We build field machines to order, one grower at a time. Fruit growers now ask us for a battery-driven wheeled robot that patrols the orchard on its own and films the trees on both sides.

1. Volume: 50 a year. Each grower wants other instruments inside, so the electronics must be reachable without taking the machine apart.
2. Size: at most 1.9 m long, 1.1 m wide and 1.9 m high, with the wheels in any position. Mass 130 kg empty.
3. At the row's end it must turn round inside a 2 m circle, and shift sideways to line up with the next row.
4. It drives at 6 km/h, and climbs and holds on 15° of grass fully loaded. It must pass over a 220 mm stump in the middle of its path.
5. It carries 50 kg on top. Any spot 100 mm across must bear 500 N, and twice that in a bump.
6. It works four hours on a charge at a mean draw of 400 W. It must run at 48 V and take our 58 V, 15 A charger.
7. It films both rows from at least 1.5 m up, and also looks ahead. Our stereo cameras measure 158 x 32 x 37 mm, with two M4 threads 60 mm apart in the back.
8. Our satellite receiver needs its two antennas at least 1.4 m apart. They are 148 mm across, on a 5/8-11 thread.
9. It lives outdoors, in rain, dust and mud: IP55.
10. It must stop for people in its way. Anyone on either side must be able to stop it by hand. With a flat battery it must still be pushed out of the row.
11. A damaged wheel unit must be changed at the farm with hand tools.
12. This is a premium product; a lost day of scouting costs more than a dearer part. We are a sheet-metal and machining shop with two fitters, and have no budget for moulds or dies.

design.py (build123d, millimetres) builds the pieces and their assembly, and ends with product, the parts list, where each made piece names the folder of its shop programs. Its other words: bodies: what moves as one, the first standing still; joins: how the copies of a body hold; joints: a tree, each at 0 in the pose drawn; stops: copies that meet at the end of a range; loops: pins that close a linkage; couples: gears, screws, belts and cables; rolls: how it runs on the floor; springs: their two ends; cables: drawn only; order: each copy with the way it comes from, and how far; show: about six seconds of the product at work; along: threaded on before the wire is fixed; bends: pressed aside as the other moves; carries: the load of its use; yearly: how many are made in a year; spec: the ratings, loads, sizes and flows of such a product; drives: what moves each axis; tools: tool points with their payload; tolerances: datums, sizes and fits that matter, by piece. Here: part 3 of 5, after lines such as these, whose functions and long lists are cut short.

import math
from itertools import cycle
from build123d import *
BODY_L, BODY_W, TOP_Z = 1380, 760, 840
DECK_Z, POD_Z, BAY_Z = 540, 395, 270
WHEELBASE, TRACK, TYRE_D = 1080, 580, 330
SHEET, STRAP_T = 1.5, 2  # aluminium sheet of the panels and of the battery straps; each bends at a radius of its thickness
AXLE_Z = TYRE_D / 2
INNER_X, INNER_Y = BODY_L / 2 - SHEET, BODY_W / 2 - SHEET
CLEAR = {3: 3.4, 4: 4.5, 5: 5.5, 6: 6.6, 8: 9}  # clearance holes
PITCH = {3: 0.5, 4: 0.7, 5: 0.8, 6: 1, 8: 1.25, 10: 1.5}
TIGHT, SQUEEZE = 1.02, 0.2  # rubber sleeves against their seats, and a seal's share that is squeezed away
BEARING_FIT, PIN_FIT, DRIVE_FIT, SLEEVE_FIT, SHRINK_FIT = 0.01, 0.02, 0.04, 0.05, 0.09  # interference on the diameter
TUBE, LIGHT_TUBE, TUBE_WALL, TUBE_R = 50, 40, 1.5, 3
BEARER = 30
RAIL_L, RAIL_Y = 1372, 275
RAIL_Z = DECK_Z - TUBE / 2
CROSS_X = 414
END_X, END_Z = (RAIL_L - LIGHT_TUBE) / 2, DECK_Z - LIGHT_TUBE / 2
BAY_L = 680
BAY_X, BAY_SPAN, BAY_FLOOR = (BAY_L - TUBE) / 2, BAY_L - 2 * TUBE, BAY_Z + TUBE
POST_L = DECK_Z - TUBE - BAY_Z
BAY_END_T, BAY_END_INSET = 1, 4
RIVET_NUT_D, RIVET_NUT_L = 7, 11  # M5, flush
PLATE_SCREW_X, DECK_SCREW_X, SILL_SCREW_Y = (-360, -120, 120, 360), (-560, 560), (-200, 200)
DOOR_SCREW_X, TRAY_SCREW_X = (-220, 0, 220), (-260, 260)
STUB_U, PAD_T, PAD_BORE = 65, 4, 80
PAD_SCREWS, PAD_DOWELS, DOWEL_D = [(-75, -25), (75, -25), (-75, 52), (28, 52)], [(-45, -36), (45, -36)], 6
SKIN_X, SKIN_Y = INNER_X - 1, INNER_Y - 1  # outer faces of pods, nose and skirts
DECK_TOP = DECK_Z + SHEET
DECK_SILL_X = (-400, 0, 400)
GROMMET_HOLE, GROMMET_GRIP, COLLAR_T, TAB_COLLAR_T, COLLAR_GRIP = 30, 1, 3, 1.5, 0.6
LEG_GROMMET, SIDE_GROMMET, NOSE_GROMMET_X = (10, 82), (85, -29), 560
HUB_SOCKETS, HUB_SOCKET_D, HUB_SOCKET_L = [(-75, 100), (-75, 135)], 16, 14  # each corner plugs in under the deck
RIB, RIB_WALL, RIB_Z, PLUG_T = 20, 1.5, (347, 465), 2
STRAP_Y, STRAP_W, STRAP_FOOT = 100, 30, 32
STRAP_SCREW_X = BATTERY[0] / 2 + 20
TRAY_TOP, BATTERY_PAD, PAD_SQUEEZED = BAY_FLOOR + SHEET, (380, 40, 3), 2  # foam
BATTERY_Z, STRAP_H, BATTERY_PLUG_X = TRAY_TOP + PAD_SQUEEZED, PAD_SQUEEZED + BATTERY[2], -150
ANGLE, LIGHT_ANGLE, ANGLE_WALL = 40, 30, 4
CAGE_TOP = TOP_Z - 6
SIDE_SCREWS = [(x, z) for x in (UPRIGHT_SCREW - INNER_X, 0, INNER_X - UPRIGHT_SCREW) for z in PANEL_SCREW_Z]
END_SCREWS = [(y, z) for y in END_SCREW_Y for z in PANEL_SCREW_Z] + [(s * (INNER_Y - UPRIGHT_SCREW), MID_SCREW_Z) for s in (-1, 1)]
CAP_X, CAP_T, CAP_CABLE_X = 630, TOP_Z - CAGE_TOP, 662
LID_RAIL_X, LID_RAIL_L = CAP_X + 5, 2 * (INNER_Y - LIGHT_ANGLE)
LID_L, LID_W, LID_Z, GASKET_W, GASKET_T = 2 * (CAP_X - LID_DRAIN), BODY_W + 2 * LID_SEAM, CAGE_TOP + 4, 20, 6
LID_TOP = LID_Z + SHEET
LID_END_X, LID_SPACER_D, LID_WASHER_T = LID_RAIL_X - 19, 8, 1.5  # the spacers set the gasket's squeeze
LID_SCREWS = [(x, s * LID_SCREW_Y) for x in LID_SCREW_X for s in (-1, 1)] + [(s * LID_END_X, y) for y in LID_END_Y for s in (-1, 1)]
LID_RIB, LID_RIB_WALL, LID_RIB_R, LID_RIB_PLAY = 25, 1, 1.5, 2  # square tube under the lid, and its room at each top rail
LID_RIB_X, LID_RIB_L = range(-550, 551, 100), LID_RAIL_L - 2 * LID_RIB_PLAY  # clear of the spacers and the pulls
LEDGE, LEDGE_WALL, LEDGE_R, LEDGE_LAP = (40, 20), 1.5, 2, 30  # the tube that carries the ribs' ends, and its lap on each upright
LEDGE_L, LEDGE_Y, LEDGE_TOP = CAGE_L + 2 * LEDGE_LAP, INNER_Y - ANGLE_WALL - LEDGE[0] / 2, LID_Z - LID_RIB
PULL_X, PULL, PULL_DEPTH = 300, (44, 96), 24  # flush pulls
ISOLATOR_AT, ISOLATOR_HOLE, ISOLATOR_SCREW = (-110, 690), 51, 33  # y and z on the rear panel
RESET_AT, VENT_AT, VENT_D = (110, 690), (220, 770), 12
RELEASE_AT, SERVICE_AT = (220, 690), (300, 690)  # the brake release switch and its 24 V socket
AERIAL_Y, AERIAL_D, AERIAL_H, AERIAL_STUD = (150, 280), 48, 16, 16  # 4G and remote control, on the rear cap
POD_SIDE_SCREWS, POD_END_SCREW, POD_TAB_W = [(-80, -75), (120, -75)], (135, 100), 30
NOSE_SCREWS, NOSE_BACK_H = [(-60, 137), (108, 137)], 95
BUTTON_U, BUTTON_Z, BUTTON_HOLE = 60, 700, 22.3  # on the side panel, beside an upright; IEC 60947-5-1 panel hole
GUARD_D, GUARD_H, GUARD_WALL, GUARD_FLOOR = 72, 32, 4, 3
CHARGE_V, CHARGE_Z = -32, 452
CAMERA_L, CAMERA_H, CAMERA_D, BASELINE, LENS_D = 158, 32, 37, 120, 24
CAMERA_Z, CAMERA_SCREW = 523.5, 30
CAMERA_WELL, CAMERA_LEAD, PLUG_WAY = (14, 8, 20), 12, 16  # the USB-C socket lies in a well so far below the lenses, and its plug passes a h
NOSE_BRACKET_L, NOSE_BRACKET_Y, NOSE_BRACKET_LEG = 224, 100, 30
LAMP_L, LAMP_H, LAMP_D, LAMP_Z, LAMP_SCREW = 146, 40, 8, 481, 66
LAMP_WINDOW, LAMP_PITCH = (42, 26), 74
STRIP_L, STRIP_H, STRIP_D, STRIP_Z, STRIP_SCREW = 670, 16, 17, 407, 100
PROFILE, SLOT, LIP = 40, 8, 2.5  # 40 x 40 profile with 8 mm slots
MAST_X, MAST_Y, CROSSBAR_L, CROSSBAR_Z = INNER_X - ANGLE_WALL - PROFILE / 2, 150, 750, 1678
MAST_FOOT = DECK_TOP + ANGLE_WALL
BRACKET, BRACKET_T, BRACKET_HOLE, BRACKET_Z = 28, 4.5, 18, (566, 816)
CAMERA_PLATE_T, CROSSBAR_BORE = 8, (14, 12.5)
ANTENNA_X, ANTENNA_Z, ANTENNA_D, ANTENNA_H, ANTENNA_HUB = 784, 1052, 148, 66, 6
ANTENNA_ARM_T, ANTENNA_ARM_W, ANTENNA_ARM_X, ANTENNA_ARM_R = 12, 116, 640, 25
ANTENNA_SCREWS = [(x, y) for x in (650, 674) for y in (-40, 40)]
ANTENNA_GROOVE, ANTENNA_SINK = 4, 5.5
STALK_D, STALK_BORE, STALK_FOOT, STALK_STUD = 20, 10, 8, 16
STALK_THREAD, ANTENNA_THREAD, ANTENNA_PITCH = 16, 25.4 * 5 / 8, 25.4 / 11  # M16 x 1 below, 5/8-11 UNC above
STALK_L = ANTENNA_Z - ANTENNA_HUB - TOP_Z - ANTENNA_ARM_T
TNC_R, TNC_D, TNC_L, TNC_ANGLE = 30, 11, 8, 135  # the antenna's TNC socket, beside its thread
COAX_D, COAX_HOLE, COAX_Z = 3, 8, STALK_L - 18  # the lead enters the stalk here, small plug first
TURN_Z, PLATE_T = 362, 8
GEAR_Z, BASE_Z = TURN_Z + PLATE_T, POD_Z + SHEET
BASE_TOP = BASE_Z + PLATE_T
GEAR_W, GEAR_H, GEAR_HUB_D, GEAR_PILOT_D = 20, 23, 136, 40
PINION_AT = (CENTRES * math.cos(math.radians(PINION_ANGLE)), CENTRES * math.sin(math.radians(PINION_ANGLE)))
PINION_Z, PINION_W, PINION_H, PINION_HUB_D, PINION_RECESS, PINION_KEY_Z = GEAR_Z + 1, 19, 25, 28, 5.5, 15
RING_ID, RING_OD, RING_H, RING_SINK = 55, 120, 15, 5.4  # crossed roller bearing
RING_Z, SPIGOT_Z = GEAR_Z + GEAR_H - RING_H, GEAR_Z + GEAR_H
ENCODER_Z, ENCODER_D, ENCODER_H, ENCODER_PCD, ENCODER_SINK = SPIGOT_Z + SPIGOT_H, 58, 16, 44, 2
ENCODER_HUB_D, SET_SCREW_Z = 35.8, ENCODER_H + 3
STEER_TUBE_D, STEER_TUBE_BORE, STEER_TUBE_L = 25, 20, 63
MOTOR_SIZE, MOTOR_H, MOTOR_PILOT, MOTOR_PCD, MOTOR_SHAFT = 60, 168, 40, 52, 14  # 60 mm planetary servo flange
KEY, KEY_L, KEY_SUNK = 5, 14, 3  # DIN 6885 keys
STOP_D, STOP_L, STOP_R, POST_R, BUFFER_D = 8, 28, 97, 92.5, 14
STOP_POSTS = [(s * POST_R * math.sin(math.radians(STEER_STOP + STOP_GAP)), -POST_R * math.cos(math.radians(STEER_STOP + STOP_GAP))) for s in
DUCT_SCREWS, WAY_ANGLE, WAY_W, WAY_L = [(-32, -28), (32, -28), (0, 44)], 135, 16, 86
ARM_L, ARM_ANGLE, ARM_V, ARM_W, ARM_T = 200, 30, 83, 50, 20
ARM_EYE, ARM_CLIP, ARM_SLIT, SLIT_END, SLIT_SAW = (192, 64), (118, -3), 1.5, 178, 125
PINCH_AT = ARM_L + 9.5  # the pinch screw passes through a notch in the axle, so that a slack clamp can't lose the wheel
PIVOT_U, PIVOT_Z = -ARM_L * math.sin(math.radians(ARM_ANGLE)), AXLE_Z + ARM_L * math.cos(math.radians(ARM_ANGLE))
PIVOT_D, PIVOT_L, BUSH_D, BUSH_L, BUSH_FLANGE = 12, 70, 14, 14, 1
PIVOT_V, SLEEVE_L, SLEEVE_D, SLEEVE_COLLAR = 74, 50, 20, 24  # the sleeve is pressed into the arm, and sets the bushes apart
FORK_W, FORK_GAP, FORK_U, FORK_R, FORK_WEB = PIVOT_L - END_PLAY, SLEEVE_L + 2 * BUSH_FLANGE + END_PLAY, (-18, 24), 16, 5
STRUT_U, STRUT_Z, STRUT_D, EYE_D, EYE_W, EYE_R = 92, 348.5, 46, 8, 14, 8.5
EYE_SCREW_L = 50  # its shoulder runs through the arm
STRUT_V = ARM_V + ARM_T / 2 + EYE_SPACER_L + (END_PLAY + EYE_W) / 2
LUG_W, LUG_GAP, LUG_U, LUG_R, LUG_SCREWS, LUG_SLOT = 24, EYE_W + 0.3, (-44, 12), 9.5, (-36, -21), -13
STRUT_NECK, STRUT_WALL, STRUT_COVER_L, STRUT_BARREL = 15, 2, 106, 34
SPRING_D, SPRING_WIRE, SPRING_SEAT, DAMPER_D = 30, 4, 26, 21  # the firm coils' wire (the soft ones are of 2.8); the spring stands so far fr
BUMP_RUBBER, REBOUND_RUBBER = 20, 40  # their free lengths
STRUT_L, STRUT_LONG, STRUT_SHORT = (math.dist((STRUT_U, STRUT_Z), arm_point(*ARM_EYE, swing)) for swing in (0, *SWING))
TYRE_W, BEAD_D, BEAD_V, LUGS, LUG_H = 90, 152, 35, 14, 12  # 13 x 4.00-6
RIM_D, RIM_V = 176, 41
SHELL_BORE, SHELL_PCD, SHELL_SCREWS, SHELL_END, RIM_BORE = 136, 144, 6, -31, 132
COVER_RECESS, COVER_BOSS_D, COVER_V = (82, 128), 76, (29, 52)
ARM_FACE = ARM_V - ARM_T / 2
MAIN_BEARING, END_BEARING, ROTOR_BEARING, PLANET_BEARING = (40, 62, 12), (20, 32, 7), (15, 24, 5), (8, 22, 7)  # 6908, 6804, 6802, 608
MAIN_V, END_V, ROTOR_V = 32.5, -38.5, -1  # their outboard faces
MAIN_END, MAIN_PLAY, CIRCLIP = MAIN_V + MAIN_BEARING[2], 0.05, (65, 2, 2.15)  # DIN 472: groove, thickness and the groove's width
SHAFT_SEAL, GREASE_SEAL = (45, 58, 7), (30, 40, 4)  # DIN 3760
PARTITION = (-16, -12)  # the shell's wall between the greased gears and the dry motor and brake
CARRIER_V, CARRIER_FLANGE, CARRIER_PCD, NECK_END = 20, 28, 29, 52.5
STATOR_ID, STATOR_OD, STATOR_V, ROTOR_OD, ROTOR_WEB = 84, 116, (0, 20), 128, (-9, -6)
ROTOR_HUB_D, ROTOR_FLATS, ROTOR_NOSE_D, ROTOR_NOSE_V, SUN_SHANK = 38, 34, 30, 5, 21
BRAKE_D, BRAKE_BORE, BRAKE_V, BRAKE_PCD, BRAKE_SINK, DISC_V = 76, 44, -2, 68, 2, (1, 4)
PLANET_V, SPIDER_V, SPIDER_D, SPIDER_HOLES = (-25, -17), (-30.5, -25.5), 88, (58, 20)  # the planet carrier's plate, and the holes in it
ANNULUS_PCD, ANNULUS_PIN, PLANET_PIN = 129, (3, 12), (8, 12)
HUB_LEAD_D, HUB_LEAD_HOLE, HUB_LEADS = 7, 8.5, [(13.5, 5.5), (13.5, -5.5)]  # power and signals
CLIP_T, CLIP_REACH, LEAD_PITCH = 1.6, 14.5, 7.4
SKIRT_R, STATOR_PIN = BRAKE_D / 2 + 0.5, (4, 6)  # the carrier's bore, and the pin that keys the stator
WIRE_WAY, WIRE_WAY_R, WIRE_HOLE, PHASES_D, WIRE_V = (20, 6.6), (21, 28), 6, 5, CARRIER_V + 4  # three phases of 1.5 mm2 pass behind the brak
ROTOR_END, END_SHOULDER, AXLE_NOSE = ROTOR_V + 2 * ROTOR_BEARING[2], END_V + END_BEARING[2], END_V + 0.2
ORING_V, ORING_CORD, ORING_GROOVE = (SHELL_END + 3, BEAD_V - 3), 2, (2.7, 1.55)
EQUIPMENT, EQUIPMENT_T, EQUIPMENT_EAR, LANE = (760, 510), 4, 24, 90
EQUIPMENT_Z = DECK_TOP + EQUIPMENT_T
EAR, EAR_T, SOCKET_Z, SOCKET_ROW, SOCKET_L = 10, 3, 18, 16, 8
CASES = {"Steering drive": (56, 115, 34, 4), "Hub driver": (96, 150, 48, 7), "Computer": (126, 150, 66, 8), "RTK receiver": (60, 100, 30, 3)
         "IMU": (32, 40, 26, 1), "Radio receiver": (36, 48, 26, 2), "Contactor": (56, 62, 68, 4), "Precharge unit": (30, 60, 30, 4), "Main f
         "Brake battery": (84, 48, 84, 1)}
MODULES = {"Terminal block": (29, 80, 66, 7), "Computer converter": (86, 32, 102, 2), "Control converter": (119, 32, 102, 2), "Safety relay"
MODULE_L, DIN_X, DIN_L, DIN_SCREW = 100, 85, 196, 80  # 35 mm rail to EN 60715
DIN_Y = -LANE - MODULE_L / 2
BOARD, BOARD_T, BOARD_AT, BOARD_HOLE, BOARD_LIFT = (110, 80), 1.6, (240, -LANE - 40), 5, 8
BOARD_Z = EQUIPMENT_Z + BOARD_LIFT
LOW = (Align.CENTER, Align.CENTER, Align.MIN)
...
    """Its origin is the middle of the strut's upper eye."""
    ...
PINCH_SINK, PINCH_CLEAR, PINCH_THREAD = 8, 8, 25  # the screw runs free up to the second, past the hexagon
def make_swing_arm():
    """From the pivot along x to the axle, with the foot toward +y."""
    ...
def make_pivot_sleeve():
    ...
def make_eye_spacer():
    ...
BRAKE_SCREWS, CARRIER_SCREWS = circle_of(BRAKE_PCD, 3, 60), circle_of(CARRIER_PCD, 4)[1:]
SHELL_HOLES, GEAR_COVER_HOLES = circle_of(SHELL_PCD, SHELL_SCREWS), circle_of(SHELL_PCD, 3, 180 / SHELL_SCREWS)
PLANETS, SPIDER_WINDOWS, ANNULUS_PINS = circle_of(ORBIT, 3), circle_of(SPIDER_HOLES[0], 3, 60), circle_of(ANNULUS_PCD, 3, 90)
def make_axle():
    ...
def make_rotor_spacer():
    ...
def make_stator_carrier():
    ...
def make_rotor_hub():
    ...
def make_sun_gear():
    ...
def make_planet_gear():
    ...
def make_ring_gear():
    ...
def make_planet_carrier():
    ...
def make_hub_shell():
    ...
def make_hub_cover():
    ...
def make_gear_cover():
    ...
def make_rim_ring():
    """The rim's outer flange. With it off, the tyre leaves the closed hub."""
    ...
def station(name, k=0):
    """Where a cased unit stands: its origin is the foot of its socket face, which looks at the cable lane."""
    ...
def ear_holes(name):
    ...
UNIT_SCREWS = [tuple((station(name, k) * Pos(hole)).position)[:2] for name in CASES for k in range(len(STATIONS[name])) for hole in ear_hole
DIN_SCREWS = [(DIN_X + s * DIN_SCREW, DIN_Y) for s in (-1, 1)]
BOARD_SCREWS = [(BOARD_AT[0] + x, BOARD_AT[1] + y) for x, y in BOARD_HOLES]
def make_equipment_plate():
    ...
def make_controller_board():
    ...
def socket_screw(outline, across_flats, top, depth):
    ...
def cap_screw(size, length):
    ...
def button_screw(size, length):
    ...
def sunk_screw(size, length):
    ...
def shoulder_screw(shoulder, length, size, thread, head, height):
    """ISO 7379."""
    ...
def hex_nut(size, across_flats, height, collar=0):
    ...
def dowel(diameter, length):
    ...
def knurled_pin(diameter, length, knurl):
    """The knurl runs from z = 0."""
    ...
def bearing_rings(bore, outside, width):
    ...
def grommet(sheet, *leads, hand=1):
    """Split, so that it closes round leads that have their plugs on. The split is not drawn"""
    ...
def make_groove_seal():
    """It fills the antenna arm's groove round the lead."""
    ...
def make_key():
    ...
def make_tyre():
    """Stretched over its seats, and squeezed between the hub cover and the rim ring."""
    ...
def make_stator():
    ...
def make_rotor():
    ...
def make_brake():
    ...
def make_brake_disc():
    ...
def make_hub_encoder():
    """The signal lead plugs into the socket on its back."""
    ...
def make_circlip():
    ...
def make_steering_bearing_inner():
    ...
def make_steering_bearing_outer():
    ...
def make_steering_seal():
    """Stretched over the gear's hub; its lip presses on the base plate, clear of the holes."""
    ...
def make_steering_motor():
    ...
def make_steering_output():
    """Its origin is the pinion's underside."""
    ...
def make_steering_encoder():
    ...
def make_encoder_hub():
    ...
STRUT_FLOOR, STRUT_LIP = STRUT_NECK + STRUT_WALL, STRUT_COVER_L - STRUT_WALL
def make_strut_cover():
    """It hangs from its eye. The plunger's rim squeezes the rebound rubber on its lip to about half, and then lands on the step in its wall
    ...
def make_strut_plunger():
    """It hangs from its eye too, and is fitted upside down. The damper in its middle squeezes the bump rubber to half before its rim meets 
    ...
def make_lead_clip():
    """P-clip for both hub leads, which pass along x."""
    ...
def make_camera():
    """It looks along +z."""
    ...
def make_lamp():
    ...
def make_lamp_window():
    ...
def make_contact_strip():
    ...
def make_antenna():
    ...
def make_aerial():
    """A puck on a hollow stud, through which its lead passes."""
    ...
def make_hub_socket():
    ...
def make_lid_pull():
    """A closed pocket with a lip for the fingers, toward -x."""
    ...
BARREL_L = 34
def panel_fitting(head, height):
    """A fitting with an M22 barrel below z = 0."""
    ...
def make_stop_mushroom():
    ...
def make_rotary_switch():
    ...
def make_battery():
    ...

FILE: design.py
def make_mast_bracket():
    with BuildPart() as part:
        with BuildSketch():
            Polygon((0, 0), (BRACKET, 0), (BRACKET, BRACKET_T), (BRACKET_T, BRACKET_T), (BRACKET_T, BRACKET), (0, BRACKET), align=None)
        extrude(amount=10, both=True)
        with Locations(Location((BRACKET_HOLE, 0, 0), (90, 0, 0)), Location((0, PROFILE / 2, 0), (0, 90, 0))):
            Hole(CLEAR[5] / 2, BRACKET_T)
    return part.part


def make_slot_nut():
    with BuildPart() as part:
        Box(16, 16, 5, align=HIGH)
        Box(16, SLOT - 0.4, 1.5, align=LOW)
        Hole(2.5)
    return part.part


def make_rib_plug():
    with BuildPart() as part:
        with BuildSketch():
            RectangleRounded(RIB, RIB, 2)
        extrude(amount=PLUG_T)
        with BuildSketch():
            RectangleRounded(RIB - 2 * RIB_WALL + DRIVE_FIT, RIB - 2 * RIB_WALL + DRIVE_FIT, 1)
        extrude(amount=-10)
    return part.part


def make_board_spacer():
    with BuildPart() as part:
        with BuildSketch():
            RegularPolygon(2.75, 6, major_radius=False)
        extrude(amount=BOARD_LIFT)
        Cylinder(1.5, 6, align=HIGH)
        with Locations((0, 0, BOARD_LIFT)):
            Hole(1.5, 6)
    return part.part


def make_din_rail():
    with BuildPart() as part:
        with BuildSketch(Plane.YZ):
            half = [(13.5, 0), (13.5, 6.5), (17.5, 6.5), (17.5, 7.5), (12.5, 7.5), (12.5, 1)]
            Polygon(*half, *[(-y, z) for y, z in reversed(half)], align=None)
        extrude(amount=DIN_L / 2, both=True)
        with Locations((-DIN_SCREW, 0), (DIN_SCREW, 0)):
            Hole(CLEAR[4] / 2)
    return part.part


def socket_x(width, count):
    return [width * ((k + 0.5) / count - 0.5) for k in range(count)]


def cased_unit(name, fins=0):
    width, length, height, sockets = CASES[name]
    front = (Align.CENTER, Align.MIN, Align.MIN)
    with BuildPart() as part:
        Box(width, length, height, align=front)
        chamfer(part.edges().filter_by(Axis.Y).group_by(Axis.Z)[-1], 2)
        Box(width + 2 * EAR, length, EAR_T, align=front)
        with Locations(ear_holes(name)):
            Hole(CLEAR[4] / 2)
        with Locations([(x, 0, SOCKET_Z) for x in socket_x(width, sockets)]):
            Box(min(12, width / sockets - 2), 2 * SOCKET_L, 12)
        if fins:
            with Locations([(x, 0, height - 8) for x in socket_x(width - 8, fins)]):
                Box(5, length, 8, align=front, mode=Mode.SUBTRACT)
    return part.part


def din_module(name):
    """Its origin is the foot of its socket face."""
    _, width, height, sockets = MODULES[name]
    with BuildPart() as part:
        with BuildSketch(Plane.YZ):
            Polygon((0, 2), (MODULE_L, 2), (MODULE_L, 0.7 * height), (MODULE_L - 15, height), (15, height), (0, 0.7 * height), align=None)
            with Locations((MODULE_L / 2, 7.5)):
                Rectangle(35, 1, align=(Align.CENTER, Align.MAX), mode=Mode.SUBTRACT)
                Rectangle(31, 8, align=(Align.CENTER, Align.MAX), mode=Mode.SUBTRACT)
        extrude(amount=width / 2, both=True)
        with Locations([(x, 0, SOCKET_Z + row * SOCKET_ROW) for x in socket_x(width, sockets) for row in (0, 1)]):
            Box(width / sockets - 1.5, 2 * SOCKET_L, 12)
    return part.part


def make_steering_drive():
    return cased_unit("Steering drive", fins=5)


def make_hub_driver():
    return cased_unit("Hub driver", fins=9)


def make_computer():
    return cased_unit("Computer", fins=12)


def make_vent_plug():
    return turned([(0, -10), (VENT_D / 2, -10, 1), (VENT_D / 2, 0), (9, 0), (9, 6, 1.5), (0, 6)])


# ---- Places ----
def facing(origin, z_dir, x_dir=None):
    return Location(Plane(origin, x_dir=x_dir, z_dir=z_dir))


UP, DOWN, OVER = (0, 0, 1), (0, 0, -1), Rot(180, 0, 0)
PAIR = (-1, 1)
SIDES, ENDS = (Rot(0, 0, 0), Rot(0, 0, 180)), (Rot(0, 0, 90), Rot(0, 0, -90))  # right and left; front and rear
FRONT_AND_REAR = (Rot(0, 0, 0), Rot(0, 0, 180))
HAND_A, HAND_B = (FRONT_RIGHT, REAR_LEFT), (FRONT_LEFT, REAR_RIGHT)
PLATE_NUTS = [(x, s * RAIL_Y) for x in PLATE_SCREW_X for s in PAIR]
DECK_NUTS = [(x, s * RAIL_Y) for x in DECK_SCREW_X for s in PAIR]
SILL_NUTS = [(e * END_X, y) for y in SILL_SCREW_Y for e in PAIR]
TRAY_NUTS = [(x, s * RAIL_Y) for x in TRAY_SCREW_X for s in PAIR]
STRAP_NUTS = [(e * STRAP_SCREW_X, s * STRAP_Y) for e in PAIR for s in PAIR]
DOOR_NUTS = [(x, s * RAIL_Y) for x in DOOR_SCREW_X for s in PAIR]
CAMERAS = [facing((SKIN_X, 0, CAMERA_Z), (1, 0, 0), (0, 1, 0))] + [facing((MAST_X, s * (CROSSBAR_L / 2 + CAMERA_PLATE_T), CROSSBAR_Z), (0, s, 0), (-s, 0, 0)) for s in PAIR]
LAMP, STRIP = (facing((SKIN_X, 0, z), (1, 0, 0), (0, 1, 0)) for z in (LAMP_Z, STRIP_Z))
GUARDS = [facing(c.point(BUTTON_U, (TRACK - BODY_W) / 2, BUTTON_Z), c.way(0, -1, 0)) for c in BUTTON_CORNERS]
CHARGE = facing(REAR_RIGHT.point(POD_U[1], CHARGE_V, CHARGE_Z), (-1, 0, 0))
ISOLATOR, RELEASE, RESET, SERVICE, VENT = (facing((-BODY_L / 2, *at), (-1, 0, 0), (0, 1, 0)) for at in (ISOLATOR_AT, RELEASE_AT, RESET_AT, SERVICE_AT, VENT_AT))
AERIALS = [Pos(-CAP_CABLE_X, y, TOP_Z) for y in AERIAL_Y]
STALKS = [Pos(e * ANTENNA_X, 0, TOP_Z + ANTENNA_ARM_T) * Rot(0, 0, TNC_ANGLE) for e in (1, -1)]
NOSE_NUTS = [Pos(END_X, s * NOSE_BRACKET_Y, END_Z - LIGHT_TUBE / 2) * OVER for s in PAIR]
BRACKETS = [facing((INNER_X - ANGLE_WALL, s * (MAST_Y - PROFILE / 2), z), (0, 0, -s), (0, -s, 0)) for s in PAIR for z in BRACKET_Z]
RIBS = [Pos(0, s * (DOOR_Y + SHEET + RIB / 2), z) for s in PAIR for z in RIB_Z]
PINCH = Pos(PINCH_AT, PINCH_SINK - ARM_W / 2) * Rot(90, 0, 0)
NUT_H = 5  # the panel nuts


def module_place(name):
    return Pos(MODULES[name][0], -LANE, EQUIPMENT_Z) * Rot(0, 0, 180)


def clip_place(c):
    """On the outboard face of the arm, with the leads toward the arm's back."""
    return c.on_arm(*ARM_CLIP, ARM_FACE) * Rot(0, 0, -90 - c.hand * ARM_ANGLE + (90 + 90 * c.hand)) * OVER


if __name__ == "__main__":
    # Made pieces with more than one copy
    chassis_rail, cross_tube, end_tube, bay_post, bay_rail = make_chassis_rail(), make_cross_tube(), make_end_tube(), make_bay_post(), make_bay_rail()
    bearer, stub, pad, bay_end, bay_cross_tube = make_battery_bearer(), make_steering_stub(), make_steering_pad(), make_bay_end(), make_bay_cross_tube()
    strap, bay_side, rib, lid_ledge, lid_rib = make_battery_strap(), make_bay_side(), make_bay_rib(), make_lid_ledge(), make_lid_rib()
    upright, side_sill, end_sill, top_rail, lid_rail, end_bar = make_upright(), make_side_sill(), make_end_sill(), make_top_rail(), make_lid_rail(), make_end_bar()
    side_panel, plain_pod, guard, collar, tab_collar = make_side_panel(), make_plain_pod(), make_stop_guard(), make_motor_collar(), make_tab_collar()
    mast_post, mast_seal, camera_plate, antenna_arm, stalk = make_mast_post(), make_mast_seal(), make_camera_plate(), make_antenna_arm(), make_antenna_stalk()
    base_plate, plate_a, plate_b, gear, pinion = make_base_plate(), make_turning_plate_a(), make_turning_plate_b(), make_steering_gear(), make_pinion()
    spigot, steering_tube, cable_cover, pivot_bracket, lug = make_kingpin_spigot(), make_steering_tube(), make_cable_cover(), make_pivot_bracket(), make_strut_lug()
    arm, pivot_sleeve, eye_spacer, axle, rotor_spacer = make_swing_arm(), make_pivot_sleeve(), make_eye_spacer(), make_axle(), make_rotor_spacer()
    carrier, rotor_hub, shell, cover, gear_cover, rim_ring = make_stator_carrier(), make_rotor_hub(), make_hub_shell(), make_hub_cover(), make_gear_cover(), make_rim_ring()
    sun, planet, annulus, planet_carrier = make_sun_gear(), make_planet_gear(), make_ring_gear(), make_planet_carrier()
    # Bought units
    tyre, stator, rotor, brake, brake_disc, sensor_board = make_tyre(), make_stator(), make_rotor(), make_brake(), make_brake_disc(), make_hub_encoder()
    encoder_ring, circlip = ring(ROTOR_NOSE_D + 0.05, ROTOR_FLATS - 0.2, ROTOR_NOSE_V, ROTOR_END), make_circlip()
    shaft_seal, grease_seal = (ring(bore, outside + 0.2, end - width, end) for (bore, outside, width), end in ((SHAFT_SEAL, COVER_V[1]), (GREASE_SEAL, PARTITION[1])))
    oring = Torus(SHELL_BORE / 2 - ORING_GROOVE[1] + ORING_CORD / 2, ORING_CORD / 2)
    (main_inner, main_outer), (end_inner, end_outer) = bearing_rings(*MAIN_BEARING), bearing_rings(*END_BEARING)
    (rotor_inner, rotor_outer), (planet_inner, planet_outer) = bearing_rings(*ROTOR_BEARING), bearing_rings(*PLANET_BEARING)
    slew_inner, slew_outer, steering_motor, steering_output = make_steering_bearing_inner(), make_steering_bearing_outer(), make_steering_motor(), make_steering_output()
    steering_encoder, encoder_hub, steering_seal = make_steering_encoder(), make_encoder_hub(), make_steering_seal()
    set_screw = socket_screw(turned([(0, -5), (1.5, -5, 0.35), (1.5, 0), (0, 0)]), 1.5, 0, 2)
    bush = turned([(PIVOT_D / 2 + 0.01, -BUSH_L), ((BUSH_D + DRIVE_FIT) / 2, -BUSH_L, 0.4), ((BUSH_D + DRIVE_FIT) / 2, 0),
                   (10, 0), (10, BUSH_FLANGE), (PIVOT_D / 2 + 0.01, BUSH_FLANGE)])
    strut_cover, strut_plunger, strut_spring = make_strut_cover(), make_strut_plunger(), ring(SPRING_D - 2 * SPRING_WIRE, SPRING_D, 0, STRUT_L - STRUT_FLOOR - SPRING_SEAT)
    bump_rubber, rebound_rubber = ring(0, DAMPER_D - 1, -BUMP_RUBBER, 0), ring(STRUT_BARREL + 0.4, STRUT_D - 5, 0, REBOUND_RUBBER)
    rotary_switch, aerial, hub_socket, lid_pull, contactor = make_rotary_switch(), make_aerial(), make_hub_socket(), make_lid_pull(), cased_unit("Contactor")
    camera, lens, lamp_window, antenna = make_camera(), ring(0, LENS_D, 0, 2.8), make_lamp_window(), make_antenna()
    stop_switch, mushroom, steering_drive, hub_driver = panel_fitting(30, 10), make_stop_mushroom(), make_steering_drive(), make_hub_driver()
    # Fasteners and fittings
    key, clip, buffer, mast_bracket, slot_nut, rib_plug = make_key(), make_lead_clip(), ring(STOP_D / TIGHT, BUFFER_D, 0, 18), make_mast_bracket(), make_slot_nut(), make_rib_plug()
    rivet_nut, leg_grommet, board_spacer = ring(5, RIVET_NUT_D, -RIVET_NUT_L, 0), grommet(SHEET, "encoder"), make_board_spacer()
    panel_nut, socket_nut, lock_nut = hex_nut(22, 27, NUT_H), hex_nut(HUB_SOCKET_D, 20, NUT_H), hex_nut(10, 16, 8.4, 3)
    stop_pin, eye_pin, locating_pin, stator_pin = knurled_pin(STOP_D, STOP_L, PLATE_T), knurled_pin(EYE_D, LUG_W, 4.5), knurled_pin(DOWEL_D, 12, PLATE_T), dowel(*STATOR_PIN)
    eye_nut, lid_spacer, lid_washer, groove_seal = hex_nut(6, 10, 5.2, 1.8), ring(4.3, LID_SPACER_D, 0, LID_Z - CAGE_TOP), ring(4.1, 10, 0, LID_WASHER_T), make_groove_seal()
    planet_pin, annulus_pin, planet_shim = dowel(*PLANET_PIN), dowel(*ANNULUS_PIN), ring(PLANET_PIN[0] + 0.1, 12, SPIDER_V[1], PLANET_V[0])
    pinion_washer, axle_washer = ring(5.5, 20, 0, 2), ring(4.3, 16, 0, 1.5)
    battery_pad, bracket_nut = Box(*BATTERY_PAD, align=LOW), hex_nut(5, 8, 4.7, 1.5)
    lead_sleeve = ring(HUB_LEAD_D, HUB_LEAD_D + (HUB_LEAD_HOLE - HUB_LEAD_D) / (1 - SQUEEZE), MAIN_V, MAIN_END)
    wire_bush = ring(PHASES_D, PHASES_D + (WIRE_HOLE - PHASES_D) / (1 - SQUEEZE), SKIRT_R, STATOR_ID / 2 + 2)
    coax_bush = ring(COAX_D, TIGHT * COAX_HOLE, STALK_BORE / 2, STALK_D / 2)
    pivot_screw, eye_screw = shoulder_screw(PIVOT_D, PIVOT_L, 10, 16, 18, 9), shoulder_screw(EYE_D, EYE_SCREW_L, 6, 11, 13, 5.5)
    caps = {size: cap_screw(*size) for size in [(3, 20), (3, 25), (4, 12), (4, 16), (5, 12), (5, 20), (5, 25), (6, 12), (6, 40), (8, 25), (8, 45)]}
    buttons = {size: button_screw(*size) for size in [(3, 6), (4, 8), (4, 12), (4, 20), (5, 12), (5, 16)]}
    sunk = {size: sunk_screw(*size) for size in [(3, 10), (5, 16), (8, 25)]}

    assembly = Compound(children=[
        *[Pos(0, s * RAIL_Y, RAIL_Z) * chassis_rail for s in PAIR],  # Chassis rail
        *[e * Pos(0, -CROSS_X, RAIL_Z) * cross_tube for e in ENDS],  # Cross tube
        *[e * Pos(0, -BAY_X, BAY_Z + TUBE / 2) * bay_cross_tube for e in ENDS],  # Bay cross tube
        *[e * Pos(0, -END_X, END_Z) * end_tube for e in ENDS],  # End tube
        *[Pos(c.end * BAY_X, c.side * RAIL_Y, BAY_Z + POST_L / 2) * Rot(0, 90, 0) * bay_post for c in CORNERS],  # Bay post
        *[Pos(0, s * RAIL_Y, BAY_Z + TUBE / 2) * bay_rail for s in PAIR],  # Bay rail
        *[Pos(0, s * STRAP_Y, BAY_FLOOR - BEARER / 2) * bearer for s in PAIR],  # Battery bearer

        *[facing((e * (BAY_L / 2 - BAY_END_INSET - BAY_END_T), 0, (DECK_Z + BAY_FLOOR) / 2), (e, 0, 0), (0, e, 0)) * bay_end for e in (1, -1)],  # Bay end
        *[c.at(s * STUB_U, TRACK / 2 - RAIL_Y, DECK_Z - TUBE - STUB_L / 2) * Rot(0, -90 * s * c.hand, 0) * stub for c in CORNERS for s in PAIR],  # Steering stub
        *[c.flat(BASE_TOP, PAD_T) * pad for c in CORNERS],  # Steering pad
        *[Pos(x, y, DECK_Z) * rivet_nut for x, y in PLATE_NUTS + DECK_NUTS + SILL_NUTS],  # Deck rivet nut
        *[Pos(x, y, BAY_FLOOR) * rivet_nut for x, y in TRAY_NUTS + STRAP_NUTS],  # Tray rivet nut
        *[Pos(x, y, BAY_Z) * OVER * rivet_nut for x, y in DOOR_NUTS],  # Bay rivet nut
        *[place * rivet_nut for place in NOSE_NUTS],  # Nose rivet nut

        Pos(0, 0, BAY_FLOOR) * make_battery_tray(),  # Battery tray-1
        *[Pos(x, y, TRAY_TOP) * buttons[5, 12] for x, y in TRAY_NUTS],  # Tray screw
        *[Pos(0, s * STRAP_Y, TRAY_TOP) * battery_pad for s in PAIR],  # Battery pad
        Pos(0, 0, BATTERY_Z) * make_battery(),  # Battery-1
        *[Pos(0, s * STRAP_Y, TRAY_TOP) * strap for s in PAIR],  # Battery strap
        *[Pos(x, y, TRAY_TOP + STRAP_T) * caps[5, 12] for x, y in STRAP_NUTS],  # Strap screw
        *[side * Pos(0, -DOOR_Y, BAY_Z) * bay_side for side in SIDES],  # Bay side
        *[place * rib for place in RIBS],  # Bay rib
        *[place * Rot(0, 90 * e, 0) * Pos(0, 0, RIB_L / 2) * rib_plug for place in RIBS for e in PAIR],  # Rib plug
        *[Pos(x, y, BAY_Z - SHEET) * OVER * buttons[5, 12] for x, y in DOOR_NUTS],  # Bay screw

        Pos(0, 0, DECK_Z) * make_deck(),  # Deck-1
        *[Pos(x, y, DECK_TOP) * buttons[5, 12] for x, y in DECK_NUTS],  # Deck screw
        *[c.at(*LEG_GROMMET, DECK_Z) * c.facing * leg_grommet for c in CORNERS],  # Leg grommet
        REAR_RIGHT.at(*SIDE_GROMMET, DECK_Z) * grommet(SHEET, "charge", "pilot", hand=REAR_RIGHT.hand),  # Socket grommet-1
        Pos(NOSE_GROMMET_X, 0, DECK_Z) * grommet(SHEET, "strip", "lamp", "camera"),  # Nose grommet-1
        *[c.at(u, v, DECK_TOP) * hub_socket for c in CORNERS for u, v in HUB_SOCKETS],  # Hub socket
        *[c.at(u, v, DECK_Z - NUT_H) * socket_nut for c in CORNERS for u, v in HUB_SOCKETS],  # Hub socket nut
        *[Pos(x, y, DECK_TOP) * tab_collar for x, y in DOOR_TABS],  # Tab collar
        *[c.at(*PINION_AT, DECK_TOP) * collar for c in CORNERS],  # Motor collar
        *[facing((c.end * INNER_X, c.side * INNER_Y, UPRIGHT_Z), (-c.end, 0, 0) if c.hand > 0 else (0, -c.side, 0), UP) * upright for c in CORNERS],  # Upright
        *[side * Pos(0, -INNER_Y, DECK_TOP) * side_sill for side in SIDES],  # Side sill
        *[end * Pos(0, -INNER_X, DECK_TOP) * end_sill for end in ENDS],  # End sill
        *[side * Pos(0, -INNER_Y, CAGE_TOP) * Rot(-90, 0, 0) * top_rail for side in SIDES],  # Top rail
        *[end * Pos(0, -INNER_X, CAGE_TOP) * Rot(-90, 0, 0) * end_bar for end in ENDS],  # End bar
        *[Pos(0, s * LEDGE_Y, LEDGE_TOP - LEDGE[1] / 2) * lid_ledge for s in PAIR],  # Lid ledge
        *[end * Pos(0, -LID_RAIL_X, CAGE_TOP) * Rot(-90, 0, 0) * lid_rail for end in ENDS],  # Lid rail
        Pos(0, 0, CAGE_TOP) * make_front_cap(),  # Front cap-1
        Pos(0, 0, CAGE_TOP) * Rot(0, 0, 180) * make_rear_cap(),  # Rear cap-1
        *[Pos(x, y, MAST_FOOT) * buttons[5, 16] for x, y in SILL_NUTS],  # End sill screw
        *[Pos(x, s * SILL_Y, DECK_Z) * OVER * buttons[4, 8] for x in DECK_SILL_X for s in PAIR],  # Side sill screw
        *[facing((0, s * INNER_Y, DECK_Z), (0, s, 0), (-s, 0, 0)) * side_panel for s in PAIR],  # Side panel
        facing((INNER_X, 0, DECK_Z), (1, 0, 0), (0, 1, 0)) * make_front_panel(),  # Front panel-1
        facing((-INNER_X, 0, DECK_Z), (-1, 0, 0), (0, -1, 0)) * make_rear_panel(),  # Rear panel-1
        *[facing((x, s * BODY_W / 2, z), (0, s, 0)) * buttons[4, 8] for s in PAIR for x, z in SIDE_SCREWS],  # Side panel screw
        *[facing((e * BODY_L / 2, y, z), (e, 0, 0)) * buttons[4, 8] for e in (1, -1) for y, z in END_SCREWS],  # End panel screw
        Pos(0, 0, CAGE_TOP) * make_lid_gasket(),  # Lid gasket-1
        *[Pos(x, y, CAGE_TOP) * lid_spacer for x, y in LID_SCREWS],  # Lid spacer
        Pos(0, 0, LID_Z) * make_lid(),  # Lid-1
        *[Pos(x, 0, LID_Z - LID_RIB / 2) * Rot(0, 0, 90) * lid_rib for x in LID_RIB_X],  # Lid rib
        *[end * Pos(PULL_X, 0, LID_TOP) * lid_pull for end in FRONT_AND_REAR],  # Lid pull
        *[Pos(x, y, LID_TOP) * lid_washer for x, y in LID_SCREWS],  # Lid washer
        *[Pos(x, y, LID_TOP + LID_WASHER_T) * buttons[4, 12] for x, y in LID_SCREWS],  # Lid screw
        ISOLATOR * rotary_switch,  # Isolator-1
        RELEASE * rotary_switch,  # Brake release switch-1
        *[place * Pos(s * ISOLATOR_SCREW, 0, -SHEET) * OVER * buttons[4, 8] for place in (ISOLATOR, RELEASE) for s in PAIR],  # Switch screw
        RESET * panel_fitting(29, 10),  # Reset button-1
        SERVICE * panel_fitting(26, 16),  # Service socket-1
        VENT * make_vent_plug(),  # Breather vent-1
        VENT * Pos(0, 0, -SHEET - NUT_H) * hex_nut(VENT_D, 17, NUT_H),  # Vent nut-1
        AERIALS[0] * aerial,  # Router aerial-1
        AERIALS[1] * aerial,  # Remote control aerial-1
        *[place * Pos(0, 0, -CAP_T - NUT_H) * socket_nut for place in AERIALS],  # Aerial nut

        *[c.at(0, 0, POD_Z) * plain_pod for c in HAND_A],  # Plain pod
        FRONT_LEFT.at(0, 0, POD_Z) * make_mirrored_pod(),  # Mirrored pod-1
        REAR_RIGHT.at(0, 0, POD_Z) * make_socket_pod(),  # Socket pod-1
        *[c.at(u, v, POD_Z) * OVER * buttons[4, 8] for c in CORNERS for u, v in (*POD_SIDE_SCREWS, POD_END_SCREW)],  # Pod screw
        *[place * guard for place in GUARDS],  # Stop guard
        *[place * Pos(0, 0, GUARD_FLOOR) * stop_switch for place in GUARDS],  # Emergency stop switch
        *[place * Pos(0, 0, GUARD_FLOOR + 10) * mushroom for place in GUARDS],  # Emergency stop button
        CHARGE * panel_fitting(26, 38),  # Charging socket-1
        *[place * Pos(0, 0, -SHEET - NUT_H) * panel_nut for place in (*GUARDS, CHARGE, RESET, SERVICE)],  # Panel nut
        Pos(WHEELBASE / 2, 0, POD_Z) * make_nose_panel(),  # Nose panel-1
        Pos(-WHEELBASE / 2, 0, POD_Z) * Rot(0, 0, 180) * make_tail_panel(),  # Tail panel-1
        *[c.at(u, v, POD_Z) * OVER * buttons[4, 8] for c in CORNERS for u, v in NOSE_SCREWS],  # Nose screw
        LAMP * make_lamp(),  # Lamp-1
        *[LAMP * Pos(s * LAMP_PITCH / 2, 0, 2) * lamp_window for s in PAIR],  # Lamp window
        STRIP * make_contact_strip(),  # Contact strip-1
        Pos(SKIN_X - SHEET, 0, END_Z - LIGHT_TUBE / 2) * make_nose_bracket(),  # Nose bracket-1
        *[place * Pos(0, 0, SHEET) * buttons[5, 12] for place in NOSE_NUTS],  # Nose bracket screw
        *[place * Pos(s * x, 0, -SHEET * plies) * OVER * buttons[4, 8] for place, x, plies in ((LAMP, LAMP_SCREW, 2), (STRIP, STRIP_SCREW, 1)) for s in PAIR],  # Fitting screw
        *[place * camera for place in CAMERAS],  # Stereo camera
        *[place * Pos(s * BASELINE / 2, 0, CAMERA_D - 3) * lens for place in CAMERAS for s in PAIR],  # Camera lens
        *[CAMERAS[0] * Pos(s * CAMERA_SCREW, 0, -SHEET) * OVER * buttons[4, 8] for s in PAIR],  # Front camera screw
        CAMERAS[0] * Pos(0, -CAMERA_LEAD) * ring(4, TIGHT * PLUG_WAY, -SHEET - LIGHT_TUBE, -SHEET),  # Camera lead sleeve-1

        *[Pos(MAST_X, s * MAST_Y, MAST_FOOT) * mast_post for s in PAIR],  # Mast post
        *[Pos(MAST_X, s * MAST_Y, DECK_Z - TUBE_WALL) * OVER * caps[8, 25] for s in PAIR],  # Mast bolt
        *[place * mast_bracket for place in BRACKETS],  # Mast bracket
        *[place * Pos(-LIP, PROFILE / 2) * Rot(0, 90, 0) * slot_nut for place in BRACKETS],  # Slot nut
        *[place * Pos(BRACKET_T, PROFILE / 2) * Rot(0, 90, 0) * caps[5, 12] for place in BRACKETS],  # Slot screw
        *[place * Pos(BRACKET_HOLE, -ANGLE_WALL) * Rot(90, 0, 0) * sunk[5, 16] for place in BRACKETS],  # Bracket screw
        *[place * Pos(BRACKET_HOLE, BRACKET_T) * Rot(-90, 0, 0) * bracket_nut for place in BRACKETS],  # Bracket nut
        *[turn * Pos(0, 0, TOP_Z - COLLAR_T) * mast_seal for turn in (Pos(MAST_X, -MAST_Y) * Rot(0, 0, 180), Pos(MAST_X, MAST_Y))],  # Mast seal
        facing((MAST_X, -CROSSBAR_L / 2, CROSSBAR_Z), (0, 1, 0), (-1, 0, 0)) * make_crossbar(),  # Crossbar-1
        *[Pos(MAST_X, s * MAST_Y, CROSSBAR_Z + PROFILE / 2 - CROSSBAR_BORE[1]) * caps[8, 45] for s in PAIR],  # Crossbar bolt
        *[place * Pos(0, 0, -CAMERA_PLATE_T) * camera_plate for place in CAMERAS[1:]],  # Camera plate
        *[place * sunk[8, 25] for place in CAMERAS[1:]],  # Camera plate screw
        *[place * Pos(s * CAMERA_SCREW, 0, -CAMERA_PLATE_T) * OVER * caps[4, 16] for place in CAMERAS[1:] for s in PAIR],  # Mast camera screw
        *[end * Pos(ANTENNA_X, 0, TOP_Z) * antenna_arm for end in FRONT_AND_REAR],  # Antenna arm
        *[end * Pos(x, y, TOP_Z + ANTENNA_ARM_T - ANTENNA_SINK) * caps[5, 12] for end in FRONT_AND_REAR for x, y in ANTENNA_SCREWS],  # Antenna arm screw
        *[end * Pos(INNER_X - 2, 0, TOP_Z) * groove_seal for end in FRONT_AND_REAR],  # Groove seal
        *[place * stalk for place in STALKS],  # Antenna stalk
        *[place * Pos(0, 0, COAX_Z) * Rot(0, 90, 0) * coax_bush for place in STALKS],  # Antenna lead bush
        *[place * Pos(0, 0, STALK_L + ANTENNA_HUB) * antenna for place in STALKS],  # GNSS antenna

        Pos(0, 0, DECK_TOP) * make_equipment_plate(),  # Equipment plate-1
        *[Pos(x, y, EQUIPMENT_Z) * buttons[5, 16] for x, y in PLATE_NUTS],  # Equipment plate screw
        Pos(BATTERY_PLUG_X, 0, DECK_TOP) * grommet(EQUIPMENT_T, "plus", "minus", "charge port", "BMS"),  # Battery grommet-1
        *[station("Steering drive", k) * steering_drive for k in range(4)],  # Steering drive
        *[station("Hub driver", k) * hub_driver for k in range(2)],  # Hub driver
        station("Computer") * make_computer(),  # Computer-1
        station("RTK receiver") * cased_unit("RTK receiver"),  # RTK receiver-1
        station("Router") * cased_unit("Router"),  # Router-1
        station("IMU") * cased_unit("IMU"),  # IMU-1
        station("Radio receiver") * cased_unit("Radio receiver"),  # Radio receiver-1
        *[station("Contactor", k) * contactor for k in range(2)],  # Contactor
        station("Precharge unit") * cased_unit("Precharge unit"),  # Precharge unit-1
        station("Main fuse") * cased_unit("Main fuse"),  # Main fuse-1
        station("Brake battery") * cased_unit("Brake battery"),  # Brake battery-1
        *[Pos(x, y, EQUIPMENT_Z + EAR_T) * buttons[4, 8] for x, y in UNIT_SCREWS],  # Unit screw
        Pos(DIN_X, DIN_Y, EQUIPMENT_Z) * make_din_rail(),  # DIN rail-1
        *[Pos(x, y, EQUIPMENT_Z + 1) * buttons[4, 8] for x, y in DIN_SCREWS],  # DIN rail screw
        module_place("Terminal block") * din_module("Terminal block"),  # Terminal block-1
        module_place("Computer converter") * din_module("Computer converter"),  # Computer converter-1
        module_place("Control converter") * din_module("Control converter"),  # Control converter-1
        module_place("Safety relay") * din_module("Safety relay"),  # Safety relay-1
        *[Pos(x, y, EQUIPMENT_Z) * board_spacer for x, y in BOARD_SCREWS],  # Board spacer
        Pos(*BOARD_AT, BOARD_Z) * make_controller_board(),  # Controller board-1
        *[Pos(x, y, BOARD_Z + BOARD_T) * buttons[3, 6] for x, y in BOARD_SCREWS],  # Board screw

        *[c.flat(BASE_Z, PLATE_T) * base_plate for c in CORNERS],  # Base plate
        *[c.at(u, v, BASE_TOP + PAD_T) * caps[6, 12] for c in CORNERS for u, v in PAD_SCREWS],  # Pad screw
        *[c.at(u, v, BASE_Z) * locating_pin for c in CORNERS for u, v in PAD_DOWELS],  # Pad dowel
        *[c.at(u, v, BASE_TOP) * OVER * stop_pin for c in CORNERS for u, v in STOP_POSTS],  # Stop post
        *[c.at(*PINION_AT, BASE_TOP) * steering_motor for c in CORNERS],  # Steering gearmotor
        *[c.at(u, v, BASE_Z) * OVER * buttons[5, 16] for c in CORNERS for u, v in MOTOR_SCREWS],  # Gearmotor screw
        *[c.pinion(PINION_Z) * steering_output for c in CORNERS],  # Gearmotor shaft
        *[c.pinion(PINION_Z + PINION_KEY_Z) * Pos(MOTOR_SHAFT / 2 - KEY_SUNK, 0) * key for c in CORNERS],  # Pinion key
        *[c.pinion(PINION_Z) * pinion for c in CORNERS],  # Pinion
        *[c.pinion(PINION_Z + PINION_RECESS - 2) * pinion_washer for c in CORNERS],  # Pinion washer
        *[c.pinion(PINION_Z + PINION_RECESS - 2) * OVER * buttons[5, 12] for c in CORNERS],  # Pinion screw
        *[c.at(0, 0, SPIGOT_Z) * spigot for c in CORNERS],  # Kingpin spigot
        *[c.at(u, v, BASE_TOP) * caps[5, 20] for c in CORNERS for u, v in KINGPIN_SCREWS],  # Kingpin screw
        *[c.at(0, 0, RING_Z) * slew_inner for c in CORNERS],  # Steering bearing inner ring
        *[c.at(0, 0, RING_Z) * slew_outer for c in CORNERS],  # Steering bearing outer ring
        *[c.at(u, v, RING_Z + RING_H - RING_SINK) * caps[5, 25] for c in CORNERS for u, v in RING_HOLES],  # Ring screw
        *[c.at(0, 0, GEAR_Z) * gear for c in CORNERS],  # Steering gear
        *[c.at(0, 0, GEAR_Z + GEAR_W) * steering_seal for c in CORNERS],  # Steering seal
        *[c.at(0, 0, GEAR_Z) * steering_tube for c in CORNERS],  # Steering tube
        *[c.at(0, 0, ENCODER_Z) * steering_encoder for c in CORNERS],  # Steering encoder
        *[c.at(0, 0, ENCODER_Z) * encoder_hub for c in CORNERS],  # Steering encoder hub
        *[c.across(0, -STEER_TUBE_D / 2 - 4.98, ENCODER_Z + SET_SCREW_Z) * OVER * set_screw for c in CORNERS],  # Encoder set screw
        *[c.at(u, v, ENCODER_Z + ENCODER_H - ENCODER_SINK) * caps[3, 20] for c in CORNERS for u, v in ENCODER_SCREWS],  # Encoder screw
        *[c.at(0, 0, TURN_Z) * plate_a for c in HAND_A],  # Turning plate A
        *[c.at(0, 0, TURN_Z) * plate_b for c in HAND_B],  # Turning plate B
        *[c.at(0, -STOP_R, TURN_Z) * stop_pin for c in CORNERS],  # Stop pin
        *[c.at(0, -STOP_R, GEAR_Z) * buffer for c in CORNERS],  # Stop buffer
        *[c.at(0, 0, TURN_Z) * cable_cover for c in CORNERS],  # Cable cover
        *[c.at(u, v, TURN_Z - SHEET) * OVER * buttons[4, 8] for c in CORNERS for u, v in DUCT_SCREWS],  # Cable cover screw
        *[c.at(PIVOT_U, PIVOT_V, PIVOT_Z) * c.facing * pivot_bracket for c in CORNERS],  # Pivot bracket
        *[c.at(STRUT_U, STRUT_V, STRUT_Z) * c.facing * lug for c in CORNERS],  # Strut lug
        *[c.at(u, v, GEAR_Z) * sunk[5, 16] for c in CORNERS for u, v in FORK_HOLES],  # Leg screw

        *[c.arm * arm for c in CORNERS],  # Swing arm
        *[c.across(PIVOT_U, 0, PIVOT_Z) * pivot_sleeve for c in CORNERS],  # Pivot sleeve
        *[c.across(PIVOT_U, PIVOT_V, PIVOT_Z) * turn * Pos(0, 0, SLEEVE_L / 2) * bush for c in CORNERS for turn in (Pos(0, 0, 0), OVER)],  # Pivot bush
        *[c.across(PIVOT_U, PIVOT_V + FORK_W / 2, PIVOT_Z) * pivot_screw for c in CORNERS],  # Pivot screw
        *[c.across(PIVOT_U, PIVOT_V + FORK_W / 2 - PIVOT_L, PIVOT_Z) * OVER * lock_nut for c in CORNERS],  # Pivot nut
        *[c.arm * PINCH * caps[6, 40] for c in CORNERS],  # Pinch screw
        *[clip_place(c) * clip for c in CORNERS],  # Lead clip
        *[clip_place(c) * Pos(0, 0, CLIP_T) * buttons[4, 8] for c in CORNERS],  # Clip screw
        *[c.strut * strut_cover for c in CORNERS],  # Strut cover
        *[c.strut * Pos(0, 0, -STRUT_L) * OVER * strut_plunger for c in CORNERS],  # Strut plunger
        *[c.strut * Pos(0, 0, SPRING_SEAT - STRUT_L) * strut_spring for c in CORNERS],  # Strut spring
        *[c.strut * Pos(0, 0, -STRUT_FLOOR) * bump_rubber for c in CORNERS],  # Bump rubber
        *[c.strut * Pos(0, 0, -STRUT_LIP) * rebound_rubber for c in CORNERS],  # Rebound rubber
        *[c.across(STRUT_U, STRUT_V + LUG_W / 2, STRUT_Z) * OVER * eye_pin for c in CORNERS],  # Strut pin
        *[c.on_arm(*ARM_EYE, ARM_FACE + ARM_T) * eye_spacer for c in CORNERS],  # Eye spacer
        *[c.on_arm(*ARM_EYE, ARM_FACE + EYE_SCREW_L) * eye_screw for c in CORNERS],  # Eye screw
        *[c.on_arm(*ARM_EYE, ARM_FACE) * OVER * eye_nut for c in CORNERS],  # Eye nut

        *[c.hub * axle for c in CORNERS],  # Axle
        *[c.hub * carrier for c in CORNERS],  # Stator carrier
        *[c.hub * Pos(x, y, CARRIER_V) * OVER * caps[5, 20] for c in CORNERS for x, y in CARRIER_SCREWS],  # Carrier screw
        *[c.hub * Pos(x, y) * lead_sleeve for c in CORNERS for x, y in HUB_LEADS],  # Hub lead sleeve
        *[c.hub * Pos(0, 0, WIRE_V) * Rot(0, 90, 0) * wire_bush for c in CORNERS],  # Stator wire bush
        *[c.hub * Pos(0, SKIRT_R, sum(STATOR_V) / 2) * Rot(-90, 0, 0) * stator_pin for c in CORNERS],  # Stator pin
        *[c.hub * stator for c in CORNERS],  # Hub motor stator

        *[c.hub * sensor_board for c in CORNERS],  # Hub encoder
        *[c.hub * brake for c in CORNERS],  # Hub brake
        *[c.hub * Pos(x, y, BRAKE_V + BRAKE_SINK) * OVER * caps[3, 25] for c in CORNERS for x, y in BRAKE_SCREWS],  # Brake screw
        *[c.hub * brake_disc for c in CORNERS],  # Brake disc
        *[c.hub * rotor_hub for c in CORNERS],  # Rotor hub
        *[c.hub * rotor for c in CORNERS],  # Hub motor rotor
        *[c.hub * encoder_ring for c in CORNERS],  # Hub encoder ring
        *[c.hub * Pos(0, 0, ROTOR_V + k * ROTOR_BEARING[2]) * rotor_inner for c in CORNERS for k in (0, 1)],  # Rotor bearing inner ring
        *[c.hub * Pos(0, 0, ROTOR_V + k * ROTOR_BEARING[2]) * rotor_outer for c in CORNERS for k in (0, 1)],  # Rotor bearing outer ring
        *[c.hub * Pos(0, 0, SPIDER_V[1]) * rotor_spacer for c in CORNERS],  # Rotor spacer
        *[c.hub * sun for c in CORNERS],  # Sun gear
        *[c.hub * planet_carrier for c in CORNERS],  # Planet carrier
        *[c.hub * Pos(x, y, SPIDER_V[0]) * planet_pin for c in CORNERS for x, y in PLANETS],  # Planet pin
        *[c.hub * Pos(x, y) * planet_shim for c in CORNERS for x, y in PLANETS],  # Planet shim
        *[c.hub * Pos(x, y, PLANET_V[0]) * planet_inner for c in CORNERS for x, y in PLANETS],  # Planet bearing inner ring
        *[c.hub * Pos(x, y, PLANET_V[0]) * planet_outer for c in CORNERS for x, y in PLANETS],  # Planet bearing outer ring
        *[c.hub * Pos(x, y) * planet for c in CORNERS for x, y in PLANETS],  # Planet gear
        *[c.hub * annulus for c in CORNERS],  # Ring gear
        *[c.hub * Pos(x, y, PARTITION[1] - ANNULUS_PIN[1]) * annulus_pin for c in CORNERS for x, y in ANNULUS_PINS],  # Ring gear pin
        *[c.hub * Pos(0, 0, END_V) * end_inner for c in CORNERS],  # End bearing inner ring
        *[c.hub * Pos(0, 0, END_V) * end_outer for c in CORNERS],  # End bearing outer ring
        *[c.hub * Pos(0, 0, END_V - 1.5) * axle_washer for c in CORNERS],  # Axle washer
        *[c.hub * Pos(0, 0, END_V - 1.5) * OVER * buttons[4, 8] for c in CORNERS],  # Axle screw
        *[c.hub * Pos(0, 0, MAIN_V) * main_inner for c in CORNERS],  # Main bearing inner ring
        *[c.hub * Pos(0, 0, MAIN_V) * main_outer for c in CORNERS],  # Main bearing outer ring
        *[c.hub * circlip for c in CORNERS],  # Main bearing circlip
        *[c.hub * shaft_seal for c in CORNERS],  # Shaft seal
        *[c.hub * cover for c in CORNERS],  # Hub cover
        *[c.hub * Pos(0, 0, v) * oring for c in CORNERS for v in ORING_V],  # Cover O-ring
        *[c.hub * Pos(x, y, RIM_V) * caps[4, 12] for c in CORNERS for x, y in SHELL_HOLES],  # Hub screw
        *[c.hub * shell for c in CORNERS],  # Hub shell
        *[c.hub * grease_seal for c in CORNERS],  # Grease seal
        *[c.hub * gear_cover for c in CORNERS],  # Gear cover
        *[c.hub * Pos(x, y, -BEAD_V) * OVER * sunk[3, 10] for c in CORNERS for x, y in GEAR_COVER_HOLES],  # Gear cover screw
        *[c.hub * Pos(0, 0, -RIM_V) * rim_ring for c in CORNERS],  # Rim ring
        *[c.hub * Pos(x, y, -RIM_V) * OVER * buttons[4, 20] for c in CORNERS for x, y in SHELL_HOLES],  # Rim screw
        *[c.across(0, 0, AXLE_Z) * tyre for c in CORNERS],  # Tyre
    ])


# ---- The product ----
YELLOW, WHITE, GREY, BLACK = "#e6c800 paint", "#e6e6e6 paint", "#c4c4c8 paint", "#161616 paint"
STEEL, PLATE, SHEET_ALLOY, PROFILE_ALLOY = "mild steel S235", "aluminium 6061-T6", "aluminium 5052-H32", "aluminium 6063-T6"


def made(material, finish, *names, **more):
    return {name: {"folder": name.lower().replace(" ", "_"), "material": material, "finish": finish, **more} for name in names}


def bought(what, *names, **more):
    return {name: {"bought": what, **more} for name in names}


def screws(size, *names, dark=False, lock="thread lock"):
    return bought(size, *names, finish=f"{'black ' * dark}zinc flake steel, {lock}")


def thread(size, start, end, male=False, pitch=None):
    return {"male": male, "d": size, "pitch": pitch or PITCH[size], "from": start, "to": end}


def sockets(size, points, start, end):
    return [thread(size, (x, y, start), (x, y, end)) for x, y in points]


def either(x):
    return [(-x, 0), (x, 0)]


BARREL = [thread(22, (0, 0, 0), (0, 0, -BARREL_L), male=True, pitch=1)]
GEARMOTOR = "servo gearmotor 48 V 200 W with encoder and planetary reducer 16:1; output 9.2 N m, 27 N m peak, 187 rpm, IP65"
# The soft coils only keep the spring seated in droop, and are closed at ride height: from there it has 14 N/mm, 520 N at full bump, and then the rubber.
STRUT = "spring strut 187 x 63, damped; dual-rate spring 147 free, 4 N/mm for 40 mm and then 14 N/mm; bump and rebound rubbers"
CAMERA, LAMP_NAME, STOP_BUTTON = "stereo camera, 120 mm baseline, USB 3 with sealed USB-C socket, 5 V 2 W, IP66", "twin LED lamp 24 V 10 W, IP67", "emergency stop button 22 mm, 2 NC, 24 V, IP65"
HUB_MOTOR, HUB_BRAKE = "frameless outer-rotor motor 48 V 350 W, stack 116 x 20, 6.8 N m at 9 A, 20 N m peak", "spring-applied brake 24 V 13 W, 8 N m"
HUB_ENCODER, ANGLE_ENCODER = "magnetic ring encoder, 1024 pulses, with Hall sensors and keyed socket, 5 V", "hollow-shaft absolute encoder, 14 bit, 25 mm bore, 5 V, IP65"
SLEWING = "crossed roller bearing RU85, 55x120x15, sealed, with mounting holes"

PIECES = {
    **made(STEEL, GREY, "Chassis rail", "Cross tube", "End tube", "Bay post", "Bay cross tube", "Bay rail", "Battery bearer", "Bay end", "Steering stub", "Steering pad"),
    **made(SHEET_ALLOY, YELLOW, "Deck", "Bay side", "Side panel", "Front panel", "Rear panel", "Lid", "Nose panel", "Tail panel", "Front cap", "Rear cap"),
    **made(PROFILE_ALLOY, YELLOW, "Bay rib", "Upright", "Side sill", "End sill", "Top rail", "End bar", "Lid rail", "Lid ledge"),
    **made(SHEET_ALLOY, WHITE, "Plain pod", "Mirrored pod", "Socket pod"),
    **made(SHEET_ALLOY, "aluminium", "Battery tray", "Battery strap", "Equipment plate", "Nose bracket"),
    **made(PROFILE_ALLOY, "clear anodised aluminium", "Mast post", "Crossbar", "Lid rib"),
    **made(PLATE, BLACK, "Camera plate", "Hub cover", "Hub shell", "Gear cover", "Rim ring"),
    **made(PLATE, BLACK, "Antenna arm", threads=[thread(STALK_THREAD, (0, 0, ANTENNA_ARM_T), (0, 0, 0), pitch=1)]),
    # The stalk's foot is set with thread lock, which also seals it.
    **made(PLATE, "clear anodised aluminium", "Antenna stalk", threads=[thread(STALK_THREAD, (0, 0, -2), (0, 0, -STALK_FOOT), True, 1),
                                                                        thread(ANTENNA_THREAD, (0, 0, STALK_L + 4), (0, 0, STALK_L + STALK_STUD), True, ANTENNA_PITCH)]),
    **made(PLATE, "clear anodised aluminium", "Base plate", "Turning plate A", "Turning plate B", "Kingpin spigot", "Steering tube", "Pivot bracket", "Strut lug", "Swing arm", "Eye spacer"),
    **made(PLATE, "clear anodised aluminium", "Stator carrier"),
    **made("aluminium 7075-T6", "clear anodised aluminium", "Steering gear"),
    **made("case-hardening steel 16MnCr5", "nickel steel", "Pinion"),
    **made("alloy steel 42CrMo4", "black zinc steel", "Axle"),
    **made("alloy steel 42CrMo4", "zinc steel", "Pivot sleeve"),
    **made("case-hardening steel 16MnCr5", "steel", "Sun gear", "Planet gear"),
    **made("alloy steel 42CrMo4", "steel", "Ring gear", "Planet carrier"),
    **made("steel C45", "blackened steel", "Rotor hub", "Rotor spacer"),
    **made(SHEET_ALLOY, "#a87818 paint", "Cable cover"),
    **made("ASA", "#b4b4b2 plastic", "Stop guard"),
    **made("rubber EPDM", "black rubber", "Motor collar", "Tab collar", "Mast seal"),
    **made("FR4", "green plastic", "Controller board"),

    **bought("lugged tyre 13 x 4.00-6, foam filled", "Tyre", material="rubber NR", finish="black rubber", grams=2100),
    **bought(HUB_MOTOR, "Hub motor stator", material="steel", finish="copper", grams=920),
    **bought(HUB_MOTOR, "Hub motor rotor", material="steel", finish="steel", grams=610),
    **bought(HUB_BRAKE, "Hub brake", material="steel", finish="blackened steel", grams=420),
    **bought(HUB_BRAKE, "Brake disc", material="steel", finish="steel", grams=25),
    **bought(HUB_ENCODER, "Hub encoder", material="FR4", finish="green plastic", grams=6),
    **bought(HUB_ENCODER, "Hub encoder ring", material="steel", finish="blackened steel", grams=7),
    **bought("BEARING 6802", "Rotor bearing inner ring", "Rotor bearing outer ring"),
    **bought("sealed ball bearing 608 C3, 8x22x7", "Planet bearing inner ring", material="steel", finish="steel", grams=3),
    **bought("sealed ball bearing 608 C3, 8x22x7", "Planet bearing outer ring", material="steel", finish="steel", grams=9),
    **bought("sealed ball bearing 6804 C3, 20x32x7", "End bearing inner ring", "End bearing outer ring", material="steel", finish="steel", grams=9),
    **bought("sealed ball bearing 6908 C3, 40x62x12", "Main bearing inner ring", "Main bearing outer ring", material="steel", finish="steel", grams=56),
